We keep getting asked for a bathroom storage cabinet with two doors that hangs on the wall, for people in small flats with no floor space to spare. It should look traditional: white, with panelled doors and upright lines in them. Plan on 20,000 a year. It hangs near the basin, so keep it within 700 mm wide, 520 mm high and 160 mm off the wall, handles included. It has to live with steam and splashes for years. A bottle 80 mm across and 200 mm tall must fit inside, and the one shelf should move up or down over at least 50 mm.

People will put 5 kg on the shelf and 10 kg on the cabinet floor and leave it there. The shelf shouldn't sag more than 3 mm, and that includes after months. I want the joints and the wall fixings to hold a 30 kg proof load. Somebody will lean on an open door, so allow 100 N downwards at its free edge with nothing left bent. Doors should swing right out of the way, 170 degrees or more, and open with a pull of 5 to 20 N. With the cabinet empty and shut, no gap at the door faces should be over 3 mm.

It goes out by parcel, packed flat, and the face of the pack can't be bigger than 700 x 350 mm. The buyer puts it together with a screwdriver and hangs it on a masonry wall. Their drilled holes will be up to 1.5 mm off, and it still has to hang level. Keep it under 8 kg so one person can hold it up while fixing it.

# The design

**What the numbers ask for**

The 80 mm bottle sets the depth. I make the carcase 127 mm deep, which leaves room for a 100 mm shelf behind 15 mm doors. The carcase is 600 wide with sides 422 high. With 15 mm overhangs and a thick top, the outside comes to 630 x 455 x 142 mm.

Three loads matter. The proof load is 300 N plus about 70 N of cabinet. The shelf carries 50 N over nearly the full width. The third is a hand on an open door: 100 N acts about 283 mm from the hinge pin, and with hinges 240 mm apart each one sees 100 x 283 / 240 = 118 N sideways.

**Doors inside the sides or in front of them**

Doors hung in front of the sides hide uneven gaps, and on a carcase 112 mm deep they would give the same room and the same overall depth. But they cover the sides' front edges, and the traditional look comes from doors framed by those edges. I set the doors between the sides, flush with their front edges. The top overhangs by 15 mm, so the handles stay behind its edge. The price is a gap that has to look even: 2 mm at sides, top and bottom, and 2.5 mm between the doors, of which paint takes about 0.5.

A square meeting edge would swing its rear corner about 0.5 mm towards the other door. I bevel both meeting edges by 4 degrees, so the rear corner stays inside the arc of the front one.

**Board, and how the doors are built**

Moisture-resistant MDF, sealed and painted on every face that isn't glued, takes routed grooves cleanly. Plywood stands damp better, but its face veneer tends to splinter along a routed groove. At 20,000 a year, sawing, routing and multi-spindle drilling suit all the boards. They ask for stock thicknesses, cutter-sized radii and about 3 mm left under blind holes.

Top and bottom are 12 mm; sides and door frames are 15 mm. Using 18 mm for all of these adds about 1.2 kg and breaks the 8 kg limit. Only the shelf needs more, 22 mm, because of its sag.

A door routed from one 15 mm slab is simpler but about 0.35 kg heavier on its hinges. I use 36 mm stiles, 30 mm rails with stub tenons, and a 9 mm panel with fourteen vee grooves at 14.5 mm pitch. The panel's field and tongue are glued all round, which closes the seam to water and braces the frame.

**Hinges that fit a narrow stile**

A concealed hinge needs a 35 mm cup, or 26 mm in the small sizes. A 36 mm stile with a 10 mm panel groove has only 26 mm of solid board, so neither fits. A plain butt hinge puts its screws into the MDF edge, which splits easily when a door pries at them. I buy cranked hinges: one leaf lies on the side's inner face, and the other sits in a 1.5 mm recess in the door's edge and wraps onto its back, so every screw enters a face. The leaves are 1.5 mm steel of about 355 MPa yield, on a 2 mm pin.

The door opens until its face meets the side's outer corner, at about 198 degrees. The handle is then still more than 35 mm from the wall.

One bought magnetic catch under the top serves both doors, rated at 10 N each. Its pole plates are also the closed stop, and its slotted holes let the buyer set the doors flush.

The handles are zinc die castings, chrome plated, 82 mm long, each with two M4 screws from inside. Die casting gives the waisted bow and solid feet in one shot; the threads are tapped afterwards.

**Joints a buyer can make**

The bottom takes four 4 x 40 screws from below, where they are out of sight. Screws down through the top would break the paint exactly where water stands. There I use cam bolts and locks, two per side, with a dowel between each pair.

A bolt has 15 mm of thread, more than a 12 mm top can hold. Borders 9 mm thick, mitred and glued underneath, make 21 mm at the joints. They also give the top its rounded moulding.

**Hanging it**

Wall screws through a thin back would load 3 mm board. Instead, a pine rail of 18 x 50 mm runs across under the rear of the top, in front of the back. The top's end borders lie in notches in it, so the load bears on wood, and two screws stop the top lifting.

Two 5 x 70 screws, 300 mm apart, go through the rail into 8 mm plugs. Each carries 370 / 2 = 185 N in shear. The pull-out is less: with the weight about 64 mm from the wall and the screws 409 mm up, 370 x 64 / 409 = 58 N for the pair. A hand on a door opened straight out adds 100 x 412 / 409 = 101 N, most of which can fall on the nearer screw. The 9 mm holes let the cabinet move 2 mm each way round a 5 mm screw before the 14 mm heads clamp it. The screws sit 25 mm below the front border, so a drill chuck of 45 mm passes under it.

**The back and the parcel**

A one-piece back would be about 590 x 433 mm and break the 350 mm pack width by itself. Two halves of 294 x 433 mm fit. Nothing else is wider than that, and the longest pieces, top and bottom, are 630 mm. An extruded PVC strip of H section joins the halves. They lie in 4 mm rebates, just deep enough for the 3 mm board and its 1 mm screw heads. Sixteen screws tie sides, bottom and rail together and keep the box square.

**Order of assembly**

The factory glues the borders to the top and makes up the door frames. The buyer then:

- fits bolts, rail and catch to the top;
- dowels and screws the sides to the bottom, puts the top on and turns the cams;
- pushes in the shelf supports and screws the hinges to the sides;
- fits plates and handles to the doors, then screws the doors to the hinges through the open rear;
- closes the back, hangs the cabinet and lays in the shelf.

**Check against the brief**

- Size: met, 630 x 455 x 142 mm with handles.
- Mass: about 7.3 kg, to be confirmed on the scales, as board density varies. The MDF is 8.6 litres at 750 kg/m³, or 6.5 kg; rail, fittings and paint make up the rest.
- Bottle and shelf travel: met. There is 236 mm under the shelf at its top setting, and three settings 32 mm apart give 64 mm.
- Shelf sag: met by the sums. At first, 58 N with its own weight over 556 mm gives 5WL³/384EI = 0.54 mm, with E at 2,700 MPa. Creep in damp air can multiply that by up to four, to about 2.2 mm. A 15 mm shelf would be 0.3 kg lighter but reach about 6.5 mm, and an 18 mm one nearly 4 mm.
- Proof load: not shown yet. The sums above give the loads, but no strength of plugs, screws or cam joints to set against them, and they leave out the pull of the tightened wall screws. Both are to be worked out, then joints and plugs to be tested. The rail is not fixed to the sides, so the load reaches it only through the top and the back.
- Leaning on a door: to be tested. I estimate 185 MPa in the flat leaf and 294 MPa in the cranked one, so the margin on the second is thin.
- Opening: met, 198 degrees. A door pushed hard at its stop levers on the hinges: 30 N at its edge puts about 120 N on each side screw. There is no stay, so the hold of these 3 x 12 screws in the MDF must be calculated and tried at that load.
- Pull: 10 N by the catch's rating, to be tested.
- Gaps: 2 to 2.5 mm at the faces as drawn, against 3 mm allowed. The hinges have no adjustment, so this rests on drilling accuracy, and the tolerances of doors, sides and holes have still to be added up. With 10 kg inside, the bottom's front edge will sag and open the gap under the doors; by how much is to be tested.
- Pack face: met, 630 x 294 mm for the largest pieces, before wrapping.
- Screwdriver assembly: met; only the wall needs a drill.
- Wall holes: the room is there, 2 mm each way. Only the clamped heads keep the cabinet level within that play, so their grip under load is to be tested.
- Steam and splashes: to be tested. Painted MDF lasts only while the paint is whole, and this is the material's main risk.

The handles' solid feet may also be porous inside, so the tapped holes need checking on first castings.

design.py (build123d, millimetres) builds the pieces and their assembly, and ends with product, the parts list, where each made piece names the folder of its shop programs. Its other words: bodies: what moves as one, the first standing still; joins: how the copies of a body hold; joints: a tree, each at 0 in the pose drawn; holds_by: the pair that keeps a setting, or hand, or load; stops: copies that meet at the end of a range; order: each copy with the way it comes from, and how far; show: about six seconds of the product at work; stands: false if it is held, hung or bolted down; mounted: what a wall, door or bench holds; carries: the load of its use; yearly: how many are made in a year; spec: the ratings, loads, sizes and flows of such a product; turn: leaves its place by turning; aside: pushed off its place meanwhile.

FILE: design.py
"""Wall-mounted bathroom cabinet with two framed doors. The doors' faces lie at y = 0, the wall at y = BODY_D."""
from math import atan, degrees, radians, sqrt, tan

from build123d import *


# Carcase
BODY_W, BODY_D, SIDE_H = 600, 127, 422
BOARD_T, SIDE_T = 12, 15
OVERHANG = 15  # alike at both ends of top and bottom, and at the top's front
BORDER_T, BORDER_R = 9, 8
BORDER_W = 70  # wide enough to take the hanging rail's screws
WIDTH, TOP_D = BODY_W + 2 * OVERHANG, BODY_D + OVERHANG
INNER_X, SIDE_X = BODY_W / 2 - SIDE_T, (BODY_W - SIDE_T) / 2
MID_Z, BORDER_Z = BOARD_T + SIDE_H / 2, BOARD_T + SIDE_H
TOP_Z = BORDER_Z + BORDER_T

# Screws and their holes
SMALL_D, SMALL_L, SMALL_PILOT, SMALL_CLEAR = 3, 12, 2, 3.5  # hinges, plates and backs
LARGE_D, LARGE_L, LARGE_PILOT, LARGE_CLEAR = 4, 40, 2.8, 4.5  # bottom and hanging rail
SHEET_HOLE = 4.2  # under a small screw's countersink in steel
CATCH_SCREW_D, CATCH_SCREW_L = 2.9, 16
BACK_HEAD_D, BACK_HEAD_H = 7, 1  # a back screw's flat head lies on the thin board
WALL_SCREW_D, WALL_SCREW_L, WALL_HEAD_D, WALL_HEAD_H = 5, 70, 14, 2
WALL_HOLE = 9  # the cabinet is levelled by 2 each way before the wide heads clamp it
PILOT_SPARE = 0.5  # a pilot hole is so much deeper than its screw

# Corner joints on the 32 mm system
PITCH = 32
DOWEL_Y = 58  # a screwdriver on the rear cam clears the hanging rail
FIXING_Y = (DOWEL_Y - PITCH, DOWEL_Y + PITCH)
DOWEL_D, DOWEL_L, DOWEL_IN_FACE, DOWEL_IN_END = 6, 30, 9, 22
CAM_D, CAM_DEPTH, CAM_DROP = 15, 12, 24  # pocket for a 15 mm cam lock at a drilling distance of 24
BOLT_HOLE, BOLT_PILOT = 8, 4.5
BOLT_THREAD_D, BOLT_THREAD_L, BOLT_SHANK_D, BOLT_SHANK_L = 6, 15, 7, 15
BOLT_NECK_D, BOLT_HEAD_D, BOLT_HEAD_H, BOLT_REACH = 3.4, 6.5, 3, 21.5
CAM_PLAY, RAMP_R, RAMP_SLOT = 0.2, 4.5, 3.6  # the cam's play, its eccentric ramp and its slot for the bolt's neck

# Back and hanging rail
BACK_T, BACK_W, BACK_H = 3, 294, 433
REBATE_W, REBATE_D = 11, 4
STRIP_W, STRIP_WALL, STRIP_SLOT, STRIP_END_PLAY = 14, 1, 3.5, 0.8
HANGER_L, HANGER_H, HANGER_T, NOTCH_L = 568, 50, 18, 40
HANGER_SCREW_X, HANGER_BITE, HANGER_BORE = 257, 17, 10  # a sunk screw goes through an end border and on into the top
WALL_SCREW_X, ROW_X = 150, (50, 190)  # wall screws; back screws into rail and bottom
HANGER_ROW_DROP = 25  # a drill's chuck on the wall screws passes under the front border
SIDE_ROW_N, SIDE_ROW_PITCH = 4, 120  # back screws into a side
PLUG_D, PLUG_L, PLUG_BORE, PLUG_COLLAR_D = 8, 40, 3.5, 12  # for a hole of 8 x 50 in the wall
BACK_Y = BODY_D - REBATE_D
BACK_X = (INNER_X + REBATE_W + STRIP_WALL / 2 - BACK_W) / 2
HANGER_Y, HANGER_Z, HANGER_ROW_Z = BACK_Y - HANGER_T / 2, TOP_Z - HANGER_H, BORDER_Z - HANGER_ROW_DROP
HANGER_SCREW_Z = BORDER_Z + HANGER_BITE - LARGE_L
STRIP_L = HANGER_Z - BOARD_T - STRIP_END_PLAY
SIDE_ROW_Z = [(k - (SIDE_ROW_N - 1) / 2) * SIDE_ROW_PITCH for k in range(SIDE_ROW_N)]
BACK_SCREWS = [(INNER_X + REBATE_W / 2, MID_Z + z) for z in SIDE_ROW_Z] + [(x, z) for z in (BOARD_T / 2, HANGER_ROW_Z) for x in ROW_X]

# Shelf
SHELF_L, SHELF_D, SHELF_T, SHELF_Y = 566, 100, 22, 21
PEG_D, PEG_L, PEG_HOLE_DEPTH = 5, 8, 9  # holes for 5 mm shelf supports
PEG_Y, PEG_Z = (PITCH, 3 * PITCH), (-PITCH, 0, PITCH)
PEG_GRIP = 0.1  # how much wider a peg's ribs are than its hole
LEDGE_W, LEDGE_L, LEDGE_T, LEDGE_DROP = 12, 14, 1.2, 7

# Doors
STILE_W, RAIL_W = 36, 30
GAP, DOOR_T = 2, 15
MID_GAP = 2.5  # between the doors; the paint on sides and doors takes 0.5 of it
BEVEL = 4  # the meeting edges fall back, so that their rear corners swing clear of each other
DOOR_W, DOOR_H = INNER_X - GAP - MID_GAP / 2, SIDE_H - 2 * GAP
FIELD_W, FIELD_H = DOOR_W - 2 * STILE_W, DOOR_H - 2 * RAIL_W
HANDLE_X, DOOR_X, HINGE_STILE_X = (MID_GAP + STILE_W) / 2, (MID_GAP + DOOR_W) / 2, INNER_X - GAP - STILE_W / 2
GROOVE_W, GROOVE_DEPTH, FRONT_LIP = 5, 10, 4
GLUE_LINE = 0.1  # round the panel's field and the tenons; glue fills it and the paint closes over it
TENON_T, TENON_L = GROOVE_W - 2 * GLUE_LINE, GROOVE_DEPTH - GLUE_LINE
PANEL_T, TONGUE_T, TONGUE_L = 9, 4.8, 9.5
PANEL_W, PANEL_H = FIELD_W + 2 * TONGUE_L, FIELD_H + 2 * TONGUE_L
VEE_N, VEE_PITCH, VEE_W = 14, 14.5, 2

# Hinges: stock cranked hinges, whose knuckle lies on the gap between door and side
HINGE_L, KNUCKLES, HINGE_Z = 30, 6, (90, 330)
LEAF_T, PIN_D = 1.5, 2
PIN_PLAY, KNUCKLE_PLAY, PIN_HEAD_D, PIN_HEAD_H = 0.05, 0.2, 3, 0.3
LEAF_W, FLAT_HOLE, CRANK_HOLE = 26, 11.5, 14  # from the pin
LEAF_HOLE_Z, RECESS_L = (-8, 8), 31
HINGE_X, KNUCKLE_R = INNER_X - GAP / 2, PIN_D / 2 + LEAF_T
FLAT_FACE, CRANK_FACE = GAP / 2 - LEAF_T, KNUCKLE_R + DOOR_T + LEAF_T
RECESS_D = KNUCKLE_R - GAP / 2
SIDE_HOLE_Y, STILE_HOLE_X = FLAT_HOLE - KNUCKLE_R, HINGE_X - CRANK_HOLE - HINGE_STILE_X
HINGE_HOLE_Z = [z - MID_Z + dz for z in HINGE_Z for dz in LEAF_HOLE_Z]
OPEN = 180 + 2 * degrees(atan(KNUCKLE_R / (BODY_W / 2 - HINGE_X)))  # the door's face meets the side's outer corner

# Handles
HANDLE_L, HANDLE_W, HANDLE_WAIST = 82, 13, 7
HANDLE_H, FOOT_L = 14, 21  # feet that are high and long enough for a blind thread
BOW_T, HANDLE_TIP = 2.5, 2.5  # a bow and tips that the metal fills
FOOT_DRAFT, HANDLE_EDGE_R = 4, 0.5
HANDLE_CENTRES, HANDLE_SCREW_D, HANDLE_SCREW_L = 48, 4, 20  # M4
HANDLE_TAP_DRILL, HANDLE_TAP_DEPTH, HANDLE_HOLE_DEPTH = 3.3, 6.1, 8.5  # with the short run-out of DIN 76
BOW_R = ((HANDLE_L / 2) ** 2 + (HANDLE_H - HANDLE_TIP) ** 2) / (2 * (HANDLE_H - HANDLE_TIP))
HANDLE_HOLES = (-HANDLE_CENTRES / 2, HANDLE_CENTRES / 2)

# Catch
STRIKE_L, STRIKE_W, STRIKE_T, STRIKE_DROP = 34, 12, 1.5, 9
PIP_D, PIP_H, PIP_X = 1.9, 1.2, 9.5  # two pips sit in the stile and keep the plate from turning
CATCH_W, CATCH_D, CATCH_H, CATCH_FLANGE_W, CATCH_FLANGE_T, CATCH_SCREW_X = 32, 14, 16, 52, 2, 21
CATCH_SLOT_L = 7.5  # the catch slides on its screws to set the doors flush
POLE_W, POLE_T, POLE_PITCH, POLE_PROUD = 28, 1.2, 6, 1
STRIKE_Z = DOOR_H / 2 - STRIKE_DROP
CATCH_Y = DOOR_T + STRIKE_T + POLE_PROUD + CATCH_D / 2

# Depths of the pilot holes
BOLT_PILOT_DEPTH = BOLT_THREAD_L - BORDER_T + PILOT_SPARE
HANGER_PILOT_DEPTH = HANGER_BITE - BORDER_T + PILOT_SPARE
CATCH_PILOT_DEPTH = CATCH_SCREW_L - CATCH_FLANGE_T - BORDER_T + PILOT_SPARE
HINGE_PILOT_DEPTH = SMALL_L - LEAF_T + PILOT_SPARE
BOTTOM_PILOT_DEPTH = LARGE_L - BOARD_T + PILOT_SPARE
BACK_PILOT_DEPTH = SMALL_L - BACK_T + PILOT_SPARE
STRIKE_PILOT_DEPTH = SMALL_L - STRIKE_T + PILOT_SPARE
PIP_HOLE_DEPTH = PIP_H + PILOT_SPARE

ON_Z = (Align.CENTER, Align.CENTER, Align.MIN)
UNDER_Z = (Align.CENTER, Align.CENTER, Align.MAX)
FROM_Y = (Align.CENTER, Align.MIN, Align.CENTER)
FROM_Y_ON_Z = (Align.CENTER, Align.MIN, Align.MIN)
UP, DOWN, FRONT, REAR, LEFT, RIGHT = (0, 0, 1), (0, 0, -1), (0, -1, 0), (0, 1, 0), (-1, 0, 0), (1, 0, 0)
HANDS = (-1, 1)


def facing(way, points):
    """Places at the points, with z along the way."""
    return [Location(Plane(origin=point, z_dir=way)) for point in points]


def make_top():
    with BuildPart() as top:
        with Locations((0, -OVERHANG, 0)):
            Box(WIDTH, TOP_D, BOARD_T, align=FROM_Y_ON_Z)
        with Locations(facing(DOWN, [(s * SIDE_X, y, 0) for s in HANDS for y in FIXING_Y])):
            Hole(BOLT_PILOT / 2, BOLT_PILOT_DEPTH)
        with Locations(facing(DOWN, [(s * HANGER_SCREW_X, HANGER_Y, 0) for s in HANDS])):
            Hole(LARGE_PILOT / 2, HANGER_PILOT_DEPTH)
        with Locations(facing(DOWN, [(s * CATCH_SCREW_X, CATCH_Y, 0) for s in HANDS])):
            Hole(SMALL_PILOT / 2, CATCH_PILOT_DEPTH)
    return top.part


def make_front_border():
    with BuildPart() as border:
        with BuildSketch(), Locations((0, -OVERHANG)):
            Trapezoid(WIDTH, BORDER_W, 45, align=(Align.CENTER, Align.MIN))
        extrude(amount=BORDER_T)
        fillet(border.edges().group_by(Axis.Z)[0].sort_by(Axis.Y)[0], BORDER_R)
        with Locations([(s * CATCH_SCREW_X, CATCH_Y) for s in HANDS]):
            Hole(SMALL_PILOT / 2)
    return border.part


def make_right_border():
    outer = OVERHANG + SIDE_T / 2
    inner = outer - BORDER_W
    with BuildPart() as border:
        with BuildSketch():
            Polygon((outer, -OVERHANG), (outer, BODY_D), (inner, BODY_D), (inner, BORDER_W - OVERHANG), align=None)
        extrude(amount=BORDER_T)
        fillet(border.edges().group_by(Axis.Z)[0].sort_by(Axis.X)[-1], BORDER_R)
        with Locations([(0, y) for y in FIXING_Y]):
            Hole(BOLT_PILOT / 2)
        with Locations((0, DOWEL_Y)):
            Hole(DOWEL_D / 2)
        with Locations((HANGER_SCREW_X - SIDE_X, HANGER_Y)):
            Hole(LARGE_PILOT / 2)
    return border.part


def make_left_border():
    return mirror(make_right_border(), Plane.YZ)


def make_bottom():
    """The back is let into its rear edge."""
    with BuildPart() as bottom:
        with BuildSketch():
            Rectangle(WIDTH, BODY_D, align=(Align.CENTER, Align.MIN))
            with Locations((0, BODY_D)):
                SlotOverall(BODY_W, 2 * REBATE_D, mode=Mode.SUBTRACT)
        extrude(amount=BOARD_T)
        with Locations(facing(DOWN, [(s * SIDE_X, y, 0) for s in HANDS for y in FIXING_Y])):
            CounterSinkHole(LARGE_CLEAR / 2, LARGE_D, counter_sink_angle=90)
        with Locations([(s * SIDE_X, DOWEL_Y, BOARD_T) for s in HANDS]):
            Hole(DOWEL_D / 2, DOWEL_IN_FACE)
        with Locations(facing(REAR, [(s * x, BACK_Y, BOARD_T / 2) for s in HANDS for x in ROW_X])):
            Hole(SMALL_PILOT / 2, BACK_PILOT_DEPTH)
    return bottom.part


def make_right_side():
    """The inner face lies at x = 0."""
    middle, end = SIDE_T / 2, SIDE_H / 2
    with BuildPart() as side:
        with BuildSketch():
            Rectangle(SIDE_T, BODY_D, align=Align.MIN)
            with Locations((0, BACK_Y)):
                Rectangle(REBATE_W, REBATE_D, align=Align.MIN, mode=Mode.SUBTRACT)
        extrude(amount=end, both=True)
        with Locations(facing(LEFT, [(0, y, end - CAM_DROP) for y in FIXING_Y])):
            Hole(CAM_D / 2, CAM_DEPTH)
        with Locations(facing(LEFT, [(0, y, z) for y in PEG_Y for z in PEG_Z])):
            Hole(PEG_D / 2, PEG_HOLE_DEPTH)
        with Locations(facing(LEFT, [(0, SIDE_HOLE_Y, z) for z in HINGE_HOLE_Z])):
            Hole(SMALL_PILOT / 2, HINGE_PILOT_DEPTH)
        with Locations([(middle, y, end) for y in FIXING_Y]):
            Hole(BOLT_HOLE / 2, CAM_DROP)
        with Locations(facing(DOWN, [(middle, y, -end) for y in FIXING_Y])):
            Hole(LARGE_PILOT / 2, BOTTOM_PILOT_DEPTH)
        with Locations(facing(UP, [(middle, DOWEL_Y, end)]) + facing(DOWN, [(middle, DOWEL_Y, -end)])):
            Hole(DOWEL_D / 2, DOWEL_IN_END)
        with Locations(facing(REAR, [(REBATE_W / 2, BACK_Y, z) for z in SIDE_ROW_Z])):
            Hole(SMALL_PILOT / 2, BACK_PILOT_DEPTH)
    return side.part


def make_left_side():
    return mirror(make_right_side(), Plane.YZ)


def make_hanging_rail():
    """The end borders, from which the sides hang, lie in its notches and are screwed down there."""
    row, seat = HANGER_ROW_Z - HANGER_Z, HANGER_SCREW_Z - HANGER_Z
    with BuildPart() as rail:
        Box(HANGER_L, HANGER_T, HANGER_H, align=ON_Z)
        with Locations([(s * (HANGER_L - NOTCH_L) / 2, 0, HANGER_H) for s in HANDS]):
            Box(NOTCH_L, HANGER_T, BORDER_T, align=UNDER_Z, mode=Mode.SUBTRACT)
        with Locations(facing(DOWN, [(s * HANGER_SCREW_X, 0, seat) for s in HANDS])):
            Cylinder(HANGER_BORE / 2, seat, align=ON_Z, mode=Mode.SUBTRACT)
            CounterSinkHole(LARGE_CLEAR / 2, LARGE_D, counter_sink_angle=90)
        with Locations(facing(REAR, [(s * WALL_SCREW_X, HANGER_T / 2, row) for s in HANDS])):
            Hole(WALL_HOLE / 2)
        with Locations(facing(REAR, [(s * x, HANGER_T / 2, row) for s in HANDS for x in ROW_X])):
            Hole(SMALL_PILOT / 2, BACK_PILOT_DEPTH)
    return rail.part


def make_back():
    """The right half; turned round, it is the left one."""
    with BuildPart() as back:
        with Locations((BACK_X + BACK_W / 2, 0, 0)):
            Box(BACK_W, BACK_T, BACK_H, align=ON_Z)
        with Locations(facing(REAR, [(x, 0, z) for x, z in BACK_SCREWS])):
            Hole(SMALL_CLEAR / 2)
        with Locations(facing(REAR, [(WALL_SCREW_X, 0, HANGER_ROW_Z)])):
            Hole(WALL_HOLE / 2)
    return back.part


def make_joining_strip():
    with BuildPart() as strip:
        with BuildSketch():
            Rectangle(STRIP_WALL, STRIP_SLOT)
            with GridLocations(0, STRIP_SLOT + STRIP_WALL, 1, 2):
                Rectangle(STRIP_W, STRIP_WALL)
        extrude(amount=STRIP_L)
    return strip.part


def make_shelf():
    with BuildPart() as shelf:
        Box(SHELF_L, SHELF_D, SHELF_T, align=FROM_Y_ON_Z)
    return shelf.part


def stile_blank(way):
    """A stile with its face at y = 0, grooved from end to end on its +x or -x edge."""
    with BuildPart() as stile:
        with BuildSketch():
            Rectangle(STILE_W, DOOR_T, align=(Align.CENTER, Align.MIN))
            with Locations((way * (STILE_W - GROOVE_DEPTH) / 2, FRONT_LIP + GROOVE_W / 2)):
                Rectangle(GROOVE_DEPTH, GROOVE_W, mode=Mode.SUBTRACT)
        extrude(amount=DOOR_H / 2, both=True)
    return stile.part


def make_right_hinge_stile():
    with BuildPart() as stile:
        add(stile_blank(-1))
        with Locations([((STILE_W - RECESS_D) / 2, 0, z - MID_Z) for z in HINGE_Z]):
            Box(RECESS_D, DOOR_T, RECESS_L, align=FROM_Y, mode=Mode.SUBTRACT)
        with Locations(facing(REAR, [(STILE_HOLE_X, DOOR_T, z) for z in HINGE_HOLE_Z])):
            Hole(SMALL_PILOT / 2, HINGE_PILOT_DEPTH)
    return stile.part


def make_left_hinge_stile():
    return mirror(make_right_hinge_stile(), Plane.YZ)


def handle_stile_outline():
    """Seen from its end, with the bevel on the meeting edge."""
    half = STILE_W / 2
    return [(-half, 0), (half, 0), (half, DOOR_T), (DOOR_T * tan(radians(BEVEL)) - half, DOOR_T)]


def make_right_handle_stile():
    with BuildPart() as stile:
        add(stile_blank(1))
        with BuildSketch():
            Polygon(*handle_stile_outline(), align=None)
        extrude(amount=DOOR_H / 2, both=True, mode=Mode.INTERSECT)
        with Locations(facing(REAR, [(0, DOOR_T, z) for z in HANDLE_HOLES])):
            Hole(LARGE_CLEAR / 2)
        with Locations(facing(REAR, [(0, DOOR_T, STRIKE_Z)])):
            Hole(SMALL_PILOT / 2, STRIKE_PILOT_DEPTH)
        with Locations(facing(REAR, [(s * PIP_X, DOOR_T, STRIKE_Z) for s in HANDS])):
            Hole(SMALL_PILOT / 2, PIP_HOLE_DEPTH)
    return stile.part


def make_left_handle_stile():
    return mirror(make_right_handle_stile(), Plane.YZ)


def make_door_rail():
    """Stub tenons at both ends, the panel's groove in the +z edge."""
    with BuildPart() as rail:
        with BuildSketch():
            Rectangle(FIELD_W, DOOR_T, align=(Align.CENTER, Align.MIN))
            with Locations((0, FRONT_LIP + GROOVE_W / 2)):
                Rectangle(FIELD_W + 2 * TENON_L, TENON_T)
        extrude(amount=RAIL_W / 2, both=True)
        with Locations((0, FRONT_LIP + GROOVE_W / 2, RAIL_W / 2)):
            Box(DOOR_W, GROOVE_W, GROOVE_DEPTH, align=UNDER_Z, mode=Mode.SUBTRACT)
    return rail.part


def make_door_panel():
    """The grooved field fills the frame and lies flush with it; field and tongue are glued all round, which seals the door and keeps it square."""
    with BuildPart() as panel:
        with BuildSketch():
            Rectangle(FIELD_W - 2 * GLUE_LINE, PANEL_T, align=(Align.CENTER, Align.MIN))
            with GridLocations(VEE_PITCH, 0, VEE_N, 1):
                RegularPolygon(VEE_W / 2, 4, mode=Mode.SUBTRACT)
        extrude(amount=FIELD_H / 2 - GLUE_LINE, both=True)
        with Locations((0, PANEL_T - TONGUE_T, 0)):
            Box(PANEL_W, TONGUE_T, PANEL_H, align=FROM_Y)
    return panel.part


def handle_opening():
    """The room for the fingers under the bow, seen from the side."""
    with BuildSketch() as opening:
        Trapezoid(HANDLE_L - 2 * FOOT_L, HANDLE_H, 90 - FOOT_DRAFT, align=(Align.CENTER, Align.MIN))
        with Locations((0, HANDLE_H - BOW_R)):
            Circle(BOW_R - BOW_T, mode=Mode.INTERSECT)
        fillet(opening.vertices().filter_by(lambda v: v.Y > BOW_T), 2 * HANDLE_EDGE_R)
    return opening.sketch


def make_handle():
    """A waisted bow on two wedge feet; it lies along y and stands on z = 0."""
    half, opening = HANDLE_L / 2, handle_opening()
    with BuildPart() as handle:
        with BuildSketch(Plane.YZ):
            with BuildLine():
                ThreePointArc((-half, HANDLE_TIP), (0, HANDLE_H), (half, HANDLE_TIP))
                Polyline((half, HANDLE_TIP), (half, 0), (-half, 0), (-half, HANDLE_TIP))
            make_face()
        extrude(amount=HANDLE_W / 2, both=True)
        with BuildSketch(Plane.XZ):
            lean = degrees(atan((HANDLE_W - HANDLE_WAIST) / 2 / HANDLE_H))
            Trapezoid(HANDLE_W, HANDLE_H + 1, 90 - lean, align=(Align.CENTER, Align.MIN))
        extrude(amount=half, both=True, mode=Mode.INTERSECT)
        fillet(handle.edges().filter_by(lambda e: e.length > half and e.center().Z > HANDLE_TIP), HANDLE_EDGE_R)
        extrude(Plane.YZ * opening, HANDLE_W, both=True, mode=Mode.SUBTRACT)
        with Locations(facing(DOWN, [(0, y, 0) for y in HANDLE_HOLES])):
            Hole(HANDLE_TAP_DRILL / 2, HANDLE_HOLE_DEPTH)
            Hole(HANDLE_SCREW_D / 2, HANDLE_TAP_DEPTH)
    return handle.part


def leaf_blank(section, first):
    """A leaf of that section along the pin's axis z, with every other knuckle cut away for the other leaf's."""
    pitch = HINGE_L / KNUCKLES
    with BuildPart() as leaf:
        extrude(section, HINGE_L / 2, both=True)
        with Locations([(0, 0, (k + 0.5) * pitch - HINGE_L / 2) for k in range(first, KNUCKLES, 2)]):
            Cylinder(KNUCKLE_R + KNUCKLE_PLAY, pitch + KNUCKLE_PLAY, mode=Mode.SUBTRACT)
    return leaf.part


def make_flat_leaf():
    """It lies on the side's inner face. The pin is riveted over at both ends, and stays in either way up."""
    with BuildSketch() as section:
        Circle(KNUCKLE_R)
        with Locations((FLAT_FACE, 0)):
            Rectangle(LEAF_T, LEAF_W, align=Align.MIN)
    with BuildPart() as leaf:
        add(leaf_blank(section.sketch, 1))
        Cylinder(PIN_D / 2, HINGE_L + KNUCKLE_PLAY)
        with Locations(facing(DOWN, [(0, 0, -HINGE_L / 2)]) + facing(UP, [(0, 0, (HINGE_L + KNUCKLE_PLAY) / 2)])):
            Cylinder(PIN_HEAD_D / 2, PIN_HEAD_H, align=ON_Z)
        with Locations(facing(LEFT, [(FLAT_FACE, FLAT_HOLE, z) for z in LEAF_HOLE_Z])):
            CounterSinkHole(SHEET_HOLE / 2, SMALL_D, counter_sink_angle=90)
    return leaf.part

def make_cranked_leaf():
    """It fills the recess in the door's edge and wraps onto its back, so that no screw goes into that edge."""
    with BuildSketch() as section:
        with Locations((LEAF_T - KNUCKLE_R, CRANK_FACE)):
            Rectangle(LEAF_T, CRANK_FACE, align=Align.MAX)
            Rectangle(LEAF_W + LEAF_T - KNUCKLE_R, LEAF_T, align=Align.MAX)
        fillet(section.vertices().group_by(Axis.Y)[-1].sort_by(Axis.X)[-1], LEAF_T)
        Circle(KNUCKLE_R)
        Circle((PIN_D + PIN_PLAY) / 2, mode=Mode.SUBTRACT)
    with BuildPart() as leaf:
        add(leaf_blank(section.sketch, 0))
        with Locations(facing(REAR, [(-CRANK_HOLE, CRANK_FACE, z) for z in LEAF_HOLE_Z])):
            CounterSinkHole(SHEET_HOLE / 2, SMALL_D, counter_sink_angle=90)
    return leaf.part


def make_strike_plate():
    with BuildPart() as plate:
        with BuildSketch():
            SlotOverall(STRIKE_L, STRIKE_W)
        extrude(amount=STRIKE_T)
        with GridLocations(2 * PIP_X, 0, 2, 1):
            Cylinder(PIP_D / 2, PIP_H, align=UNDER_Z)
        with Locations((0, 0, STRIKE_T)):
            CounterSinkHole(SHEET_HOLE / 2, SMALL_D, counter_sink_angle=90)
    return plate.part


def turned(*outline):
    """A round part, from its (radius, z) outline."""
    with BuildPart() as part:
        with BuildSketch(Plane.XZ):
            Polygon(*outline, align=None)
        revolve(axis=Axis.Z)
    return part.part


def make_wood_screw(d, length):
    return turned((0, 0), (0, -length), (d / 30, -length), (d / 2, 1.2 * d - length), (d / 2, -d / 2), (d, 0))


def make_washer_head_screw(d, length, head_d, head_h):
    return turned((0, head_h), (0, -length), (d / 30, -length), (d / 2, 1.2 * d - length), (d / 2, 0), (head_d / 2, 0), (head_d / 2, head_h / 2), (d, head_h))


def make_handle_screw():
    r = HANDLE_SCREW_D / 2
    return turned((0, 3.1), (0, -HANDLE_SCREW_L), (r, -HANDLE_SCREW_L), (r, 0), (2 * r, 0), (2 * r, 1.4), (2.5, 3.1))


def make_catch_screw():
    r = CATCH_SCREW_D / 2
    return turned((0, 2.4), (0, -CATCH_SCREW_L), (0.3, -CATCH_SCREW_L), (r, 2.3 - CATCH_SCREW_L), (r, 0), (2.75, 0), (2.75, 1.4), (1.8, 2.4))


def make_dowel():
    r = DOWEL_D / 2
    return turned((0, 0), (r - 1, 0), (r, 1), (r, DOWEL_L - 1), (r - 1, DOWEL_L), (0, DOWEL_L))


def make_wall_plug():
    r, collar, bore, out = PLUG_D / 2, PLUG_COLLAR_D / 2, PLUG_BORE / 2, REBATE_D - BACK_T
    return turned((bore, out), (bore, -PLUG_L), (r, -PLUG_L), (r, 0), (collar, 0), (collar, out))


def make_cam_bolt():
    """Its shoulder bears at z = 0, with the thread above and the head below."""
    with BuildPart() as bolt:
        Cylinder(BOLT_THREAD_D / 2, BOLT_THREAD_L, align=ON_Z)
        Cylinder(BOLT_SHANK_D / 2, BOLT_SHANK_L, align=UNDER_Z)
        Cylinder(BOLT_NECK_D / 2, BOLT_REACH, align=UNDER_Z)
        with Locations((0, 0, -BOLT_REACH)):
            Cylinder(BOLT_HEAD_D / 2, BOLT_HEAD_H, align=UNDER_Z)
    return bolt.part


def make_cam_lock():
    """Locked: the bolt comes from +y and the ramp bears under its head; half a turn back, the mouth frees it."""
    bearing = sqrt(RAMP_R**2 - (BOLT_HEAD_D / 2) ** 2 + (RAMP_SLOT / 2) ** 2)
    mouth, face = BOLT_HEAD_D + 0.5, SIDE_T / 2
    with BuildPart() as cam:
        Cylinder((CAM_D - CAM_PLAY) / 2, CAM_DEPTH, align=UNDER_Z)
        with BuildSketch(Plane.XY.offset(mouth / 2 - face)):
            with Locations((0, CAM_DROP - BOLT_REACH - bearing)):
                Circle(RAMP_R)
            Rectangle(mouth, CAM_D, align=(Align.CENTER, Align.MAX))
        extrude(amount=-CAM_DEPTH, mode=Mode.SUBTRACT)
        with Locations((-mouth / 2, 0, -face)):
            Box(CAM_D, CAM_D, RAMP_SLOT, align=(Align.MIN, Align.CENTER, Align.CENTER), mode=Mode.SUBTRACT)
        with PolarLocations(0, 2, angular_range=180):
            Box(mouth, 1.4, 2.5, align=UNDER_Z, mode=Mode.SUBTRACT)
    return cam.part


def make_shelf_support():
    """The peg points to +x from the side's face at x = 0; the shelf's end keeps it in its hole."""
    with BuildPart() as support:
        with BuildSketch(Plane.YZ):
            Circle(LEDGE_W / 2)
            Rectangle(LEDGE_W, LEDGE_DROP, align=(Align.CENTER, Align.MAX))
        extrude(amount=-LEDGE_T)
        with Locations((-LEDGE_L / 2, 0, -LEDGE_DROP)):
            Box(LEDGE_L, LEDGE_W, LEDGE_T, align=UNDER_Z)
        with BuildSketch(Plane.YZ):
            Circle((PEG_D + PEG_GRIP) / 2)
        extrude(amount=PEG_L)
    return support.part


def make_magnetic_catch():
    """It hangs under z = 0, with its two pole plates toward the doors."""
    with BuildPart() as catch:
        with BuildSketch():
            Rectangle(CATCH_FLANGE_W, CATCH_D)
            with GridLocations(2 * CATCH_SCREW_X, 0, 2, 1):
                SlotOverall(CATCH_SLOT_L, SMALL_CLEAR, rotation=90, mode=Mode.SUBTRACT)
        extrude(amount=-CATCH_FLANGE_T)
        Box(CATCH_W, CATCH_D, CATCH_H, align=UNDER_Z)
        with Locations([(0, -(CATCH_D + POLE_PROUD) / 2, s * POLE_PITCH / 2 - GAP - STRIKE_DROP) for s in HANDS]):
            Box(POLE_W, POLE_PROUD, POLE_T)
    return catch.part


if __name__ == "__main__":
    door_rail, panel, handle, strike = make_door_rail(), make_door_panel(), make_handle(), make_strike_plate()
    back, flat_leaf, cranked_leaf = make_back(), make_flat_leaf(), make_cranked_leaf()
    dowel, cam_bolt, cam_lock, support, plug = make_dowel(), make_cam_bolt(), make_cam_lock(), make_shelf_support(), make_wall_plug()
    small_screw, large_screw = make_wood_screw(SMALL_D, SMALL_L), make_wood_screw(LARGE_D, LARGE_L)
    catch_screw, handle_screw = make_catch_screw(), make_handle_screw()
    back_screw = make_washer_head_screw(SMALL_D, SMALL_L, BACK_HEAD_D, BACK_HEAD_H)
    wall_screw = make_washer_head_screw(WALL_SCREW_D, WALL_SCREW_L, WALL_HEAD_D, WALL_HEAD_H)
    hinges = [Location((s * HINGE_X, -KNUCKLE_R, z), (0, 90 - 90 * s, 0)) for s in HANDS for z in HINGE_Z]
    side_holes = facing(LEFT, [(FLAT_FACE, FLAT_HOLE, z) for z in LEAF_HOLE_Z])
    door_holes = facing(REAR, [(-CRANK_HOLE, CRANK_FACE, z) for z in LEAF_HOLE_Z])
    assembly = Compound(children=[
        Location((0, 0, 0)) * make_bottom(),  # Bottom-1
        Location((-INNER_X, 0, MID_Z)) * make_left_side(),  # Left side-1
        Location((INNER_X, 0, MID_Z)) * make_right_side(),  # Right side-1
        Location((0, 0, TOP_Z)) * make_top(),  # Top-1
        Location((0, 0, BORDER_Z)) * make_front_border(),  # Front border-1
        Location((-SIDE_X, 0, BORDER_Z)) * make_left_border(),  # Left border-1
        Location((SIDE_X, 0, BORDER_Z)) * make_right_border(),  # Right border-1
        Location((0, HANGER_Y, HANGER_Z)) * make_hanging_rail(),  # Hanging rail-1
        *[Location((0, BACK_Y + BACK_T / 2, 0), (0, 0, 90 - 90 * s)) * back for s in HANDS],  # Back
        Location((0, BACK_Y + BACK_T - STRIP_SLOT / 2, BOARD_T)) * make_joining_strip(),  # Joining strip-1
        Location((0, SHELF_Y, MID_Z - LEDGE_DROP)) * make_shelf(),  # Shelf-1
        Location((-HINGE_STILE_X, 0, MID_Z)) * make_left_hinge_stile(),  # Left hinge stile-1
        Location((HINGE_STILE_X, 0, MID_Z)) * make_right_hinge_stile(),  # Right hinge stile-1
        Location((-HANDLE_X, 0, MID_Z)) * make_left_handle_stile(),  # Left handle stile-1
        Location((HANDLE_X, 0, MID_Z)) * make_right_handle_stile(),  # Right handle stile-1
        *[Location((s * DOOR_X, 0, MID_Z + up * (DOOR_H - RAIL_W) / 2), (0, 90 + 90 * up, 0)) * door_rail for s in HANDS for up in (-1, 1)],  # Door rail
        *[Location((s * DOOR_X, 0, MID_Z)) * panel for s in HANDS],  # Door panel
        *[Location((s * HANDLE_X, 0, MID_Z), (90, 0, 0)) * handle for s in HANDS],  # Handle
        *[Location((s * HANDLE_X, DOOR_T, MID_Z + STRIKE_Z), (-90, 0, 0)) * strike for s in HANDS],  # Strike plate
        *[hinge * flat_leaf for hinge in hinges],  # Flat leaf
        *[hinge * cranked_leaf for hinge in hinges],  # Cranked leaf
        Location((0, CATCH_Y, BORDER_Z)) * make_magnetic_catch(),  # Magnetic catch-1
        *[Location((s * SIDE_X, DOWEL_Y, z)) * dowel for z in (BOARD_T - DOWEL_IN_FACE, BORDER_Z - DOWEL_IN_END) for s in HANDS],  # Dowel
        *[Location((s * SIDE_X, y, BORDER_Z)) * cam_bolt for s in HANDS for y in FIXING_Y],  # Cam bolt
        *[Location((s * INNER_X, y, BORDER_Z - CAM_DROP), (90, -90 * s, 0)) * cam_lock for s in HANDS for y in FIXING_Y],  # Cam lock
        *[Location((s * INNER_X, y, MID_Z), (0, 0, 90 - 90 * s)) * support for s in HANDS for y in PEG_Y],  # Shelf support
        *[place * large_screw for place in facing(DOWN, [(s * SIDE_X, y, 0) for s in HANDS for y in FIXING_Y])],  # Bottom screw
        *[place * large_screw for place in facing(DOWN, [(s * HANGER_SCREW_X, HANGER_Y, HANGER_SCREW_Z) for s in HANDS])],  # Rail screw
        *[place * back_screw for place in facing(REAR, [(s * x, BACK_Y + BACK_T, z) for s in HANDS for x, z in BACK_SCREWS])],  # Back screw
        *[hinge * place * small_screw for hinge in hinges for place in side_holes],  # Side screw
        *[hinge * place * small_screw for hinge in hinges for place in door_holes],  # Door screw
        *[place * small_screw for place in facing(REAR, [(s * HANDLE_X, DOOR_T + STRIKE_T, MID_Z + STRIKE_Z) for s in HANDS])],  # Strike screw
        *[place * catch_screw for place in facing(DOWN, [(s * CATCH_SCREW_X, CATCH_Y, BORDER_Z - CATCH_FLANGE_T) for s in HANDS])],  # Catch screw
        *[place * handle_screw for place in facing(REAR, [(s * HANDLE_X, DOOR_T, MID_Z + z) for s in HANDS for z in HANDLE_HOLES])],  # Handle screw
        *[place * wall_screw for place in facing(FRONT, [(s * WALL_SCREW_X, BACK_Y - HANGER_T, HANGER_ROW_Z) for s in HANDS])],  # Wall screw
        *[place * plug for place in facing(FRONT, [(s * WALL_SCREW_X, BODY_D, HANGER_ROW_Z) for s in HANDS])],  # Wall plug
    ])


def copies(name, count, group=0):
    """The names of count copies of a piece: the first so many, or a later group of that size."""
    return [f"{name}-{group * count + k + 1}" for k in range(count)]


def put(names, way, travel=50):
    return {"put": names, "from": way, "travel": travel}


def made(name, material, finish):
    return {name: {"folder": name.lower().replace(" ", "_"), "material": material, "finish": finish}}


def screw(name, d, pitch, length):
    return {"bought": name, "finish": "zinc steel", "material": "cold-heading steel C10C",
            "threads": [{"male": True, "d": d, "pitch": -pitch, "from": [0, 0, 0], "to": [0, 0, -length]}]}


def door_body(hand, n):
    counts = {"Door rail": 2, "Door panel": 1, "Handle": 1, "Handle screw": 2, "Strike plate": 1, "Strike screw": 1, "Cranked leaf": 2, "Door screw": 4}
    return [f"{hand} hinge stile-1", f"{hand} handle stile-1", *[copy for name, count in counts.items() for copy in copies(name, count, n)]]


def door_steps(hand, n, inward):
    return [
        *[put([flat, cranked], inward) for flat, cranked in zip(copies("Flat leaf", 2, n), copies("Cranked leaf", 2, n))],
        # The cranked leaves are swung out to the front while the flat ones are screwed to the side
        {**put(copies("Side screw", 4, n), inward), "aside": {leaf: [0, -CRANK_FACE, 0] for leaf in copies("Cranked leaf", 2, n)}},
        {"group": f"{hand} door", "steps": [
            {"put": [f"{hand} hinge stile-1"]}, put(copies("Door rail", 2, n), inward), put(copies("Door panel", 1, n), inward, DOOR_W), put([f"{hand} handle stile-1"], inward),
            put(copies("Strike plate", 1, n), REAR), put(copies("Strike screw", 1, n), REAR), put(copies("Handle", 1, n), FRONT), put(copies("Handle screw", 2, n), REAR)]},
        put([f"@{hand} door"], FRONT), put(copies("Door screw", 4, n), REAR)]


DOORS = (("Left", 0, RIGHT), ("Right", 1, LEFT))
DOORS_OPEN = {copy: [0, -DOOR_W, 0] for hand, n, _ in DOORS for copy in door_body(hand, n)}
MDF_PIECES = ("Bottom", "Left side", "Right side", "Top", "Front border", "Left border", "Right border", "Back", "Shelf",
              "Left hinge stile", "Right hinge stile", "Left handle stile", "Right handle stile", "Door rail", "Door panel")

product = {
    "name": "Wall-mounted bathroom cabinet with two doors",
    "yearly": 20000,
    "pieces": {
        # The MDF is the moisture-resistant grade MDF.H, sealed on every edge; doors and top are painted after gluing
        **{name: piece for board in MDF_PIECES for name, piece in made(board, "MDF", "white paint").items()},
        **made("Hanging rail", "pine", "white paint"),
        **made("Joining strip", "PVC", "white plastic"),
        **made("Handle", "zinc", "chrome"),
        **{name: {"bought": f"cranked cabinet hinge {HINGE_L} x {LEAF_T} with riveted pin, for {DOOR_T} mm doors", "finish": "nickel", "material": "structural steel S355"}
           for name in ("Flat leaf", "Cranked leaf")},
        "Strike plate": {"bought": f"counterplate {STRIKE_L} x {STRIKE_W} with two pips, sold with the catch", "finish": "nickel", "material": "steel DC01"},
        "Magnetic catch": {"bought": "magnetic catch for two doors, 10 N each", "finish": "white plastic", "material": "ABS", "grams": 18},  # the case holds a ferrite magnet between steel poles
        "Dowel": {"bought": f"fluted beech dowel {DOWEL_D} x {DOWEL_L}", "finish": "beech", "material": "beech"},
        "Cam bolt": {"bought": f"cam connecting bolt, drilling distance {CAM_DROP}", "finish": "zinc steel", "material": "cold-heading steel C10C",
                     "threads": [{"male": True, "d": BOLT_THREAD_D, "pitch": -2, "from": [0, 0, 0], "to": [0, 0, BOLT_THREAD_L]}]},
        "Cam lock": {"bought": f"cam lock {CAM_D} x {CAM_DEPTH}", "finish": "zinc", "material": "zinc"},
        "Shelf support": {"bought": f"angle shelf support with ribbed peg for {PEG_D} mm holes", "finish": "nickel", "material": "steel DC01"},
        "Wall plug": {"bought": f"nylon wall plug with collar {PLUG_D} x {PLUG_L}", "finish": "grey plastic", "material": "PA6"},
        **{name: {"bought": f"WOOD {LARGE_D}x{LARGE_L}"} for name in ("Bottom screw", "Rail screw")},
        **{name: {"bought": f"WOOD {SMALL_D}x{SMALL_L}"} for name in ("Side screw", "Door screw", "Strike screw")},
        "Back screw": screw(f"back panel screw {SMALL_D} x {SMALL_L}, flat head {BACK_HEAD_D}", SMALL_D, 1.35, SMALL_L),
        "Catch screw": {"bought": f"TAPPING {CATCH_SCREW_D}x{CATCH_SCREW_L}"},
        "Wall screw": screw(f"cabinet screw {WALL_SCREW_D} x {WALL_SCREW_L}, washer head {WALL_HEAD_D}", WALL_SCREW_D, 2.2, WALL_SCREW_L),
        "Handle screw": {"bought": f"ISO7045 M{HANDLE_SCREW_D}x{HANDLE_SCREW_L}"},
    },
    "bodies": {"carcase": ["Bottom-1"], **{f"{hand} door": door_body(hand, n) for hand, n, _ in DOORS}},
    "joins": [
        *[[f"{border} border-1", "Top-1", "glue"] for border in ("Front", "Left", "Right")],
        *[[rail, f"{hand} {stile} stile-1", "glue"] for hand, n, _ in DOORS for rail in copies("Door rail", 2, n) for stile in ("hinge", "handle")],
        *[[f"Door panel-{n + 1}", member, "glue"] for hand, n, _ in DOORS for member in (f"{hand} hinge stile-1", f"{hand} handle stile-1", *copies("Door rail", 2, n))],
        *[[peg, f"{hand} side-1", "press"] for hand, n, _ in DOORS for peg in copies("Shelf support", 2, n)],  # pushed in by hand and kept in by the shelf's end
        *[["Shelf-1", peg, "rests"] for peg in copies("Shelf support", 4)],
    ],
    # The magnet holds a door shut; an open door stays where it is left
    "joints": [{"name": f"{hand} door", "type": "hinge", "on": "carcase", "moves": f"{hand} door", "at": [s * HINGE_X, -KNUCKLE_R, MID_Z], "axis": [0, 0, s],
                "range": [0, OPEN], "holds_by": [f"Strike plate-{n + 1}", "Magnetic catch-1"]} for s, (hand, n, _) in zip(HANDS, DOORS)],
    "stops": [*[{"joint": f"{hand} door", "at": 0, "between": [f"Strike plate-{n + 1}", "Magnetic catch-1"]} for hand, n, _ in DOORS],
              *[{"joint": f"{hand} door", "at": OPEN, "between": [f"{hand} hinge stile-1", f"{hand} side-1"]} for hand, *_ in DOORS]],
    "order": [
        {"group": "top", "steps": [
            {"put": ["Top-1"]}, *[put([f"{border} border-1"], DOWN) for border in ("Front", "Left", "Right")], put(copies("Cam bolt", 4), DOWN),
            put(["Hanging rail-1"], DOWN), put(copies("Rail screw", 2), DOWN), put(["Magnetic catch-1"], DOWN), put(copies("Catch screw", 2), DOWN)]},
        {"put": ["Bottom-1"]}, put(copies("Dowel", 2), UP), put(["Left side-1", "Right side-1"], UP), put(copies("Bottom screw", 4), DOWN),
        put(copies("Dowel", 2, 1), UP), put(["@top"], UP),
        *[{**put([cam], inward, 20), "turn": {"at": [0, y, BORDER_Z - CAM_DROP], "axis": inward, "angle": 180}}
          for _, n, inward in DOORS for cam, y in zip(copies("Cam lock", 2, n), FIXING_Y)],
        *[put(copies("Shelf support", 2, n), inward, 20) for _, n, inward in DOORS],
        *[step for door in DOORS for step in door_steps(*door)],
        {"group": "back", "steps": [{"put": ["Joining strip-1"]}, put(["Back-1"], LEFT), put(["Back-2"], RIGHT)]},
        put(["@back"], REAR), put(copies("Back screw", 2 * len(BACK_SCREWS)), REAR),
        put(copies("Wall plug", 2), REAR), {**put(copies("Wall screw", 2), FRONT, BODY_D + WALL_SCREW_L), "aside": DOORS_OPEN},
        {**put(["Shelf-1"], FRONT, BODY_D), "aside": DOORS_OPEN},
    ],
    "show": [{"move": {"Right door": 110}, "seconds": 1.5}, {"move": {"Left door": 110}, "seconds": 1.5},
             {"move": {"Left door": 0}, "seconds": 1.5}, {"move": {"Right door": 0}, "seconds": 1.5}],
    "carries": [{"on": ["Shelf-1"], "newtons": 50}, {"on": ["Bottom-1"], "newtons": 100}],
    "spec": {"size": [WIDTH, None, TOP_Z + BOARD_T],
             "loads": [{"on": "Right handle stile-1", "newtons": 100, "way": DOWN, "at": [HANDLE_X, DOOR_T / 2, BORDER_Z - GAP]},  # a hand that leans on a door
                       *[{"on": f"{hand} side-1", "newtons": 150, "way": DOWN} for hand, *_ in DOORS]]},  # the proof load of 30 kg on joints and wall fixings
    "stands": False,
    "mounted": copies("Wall plug", 2),
}
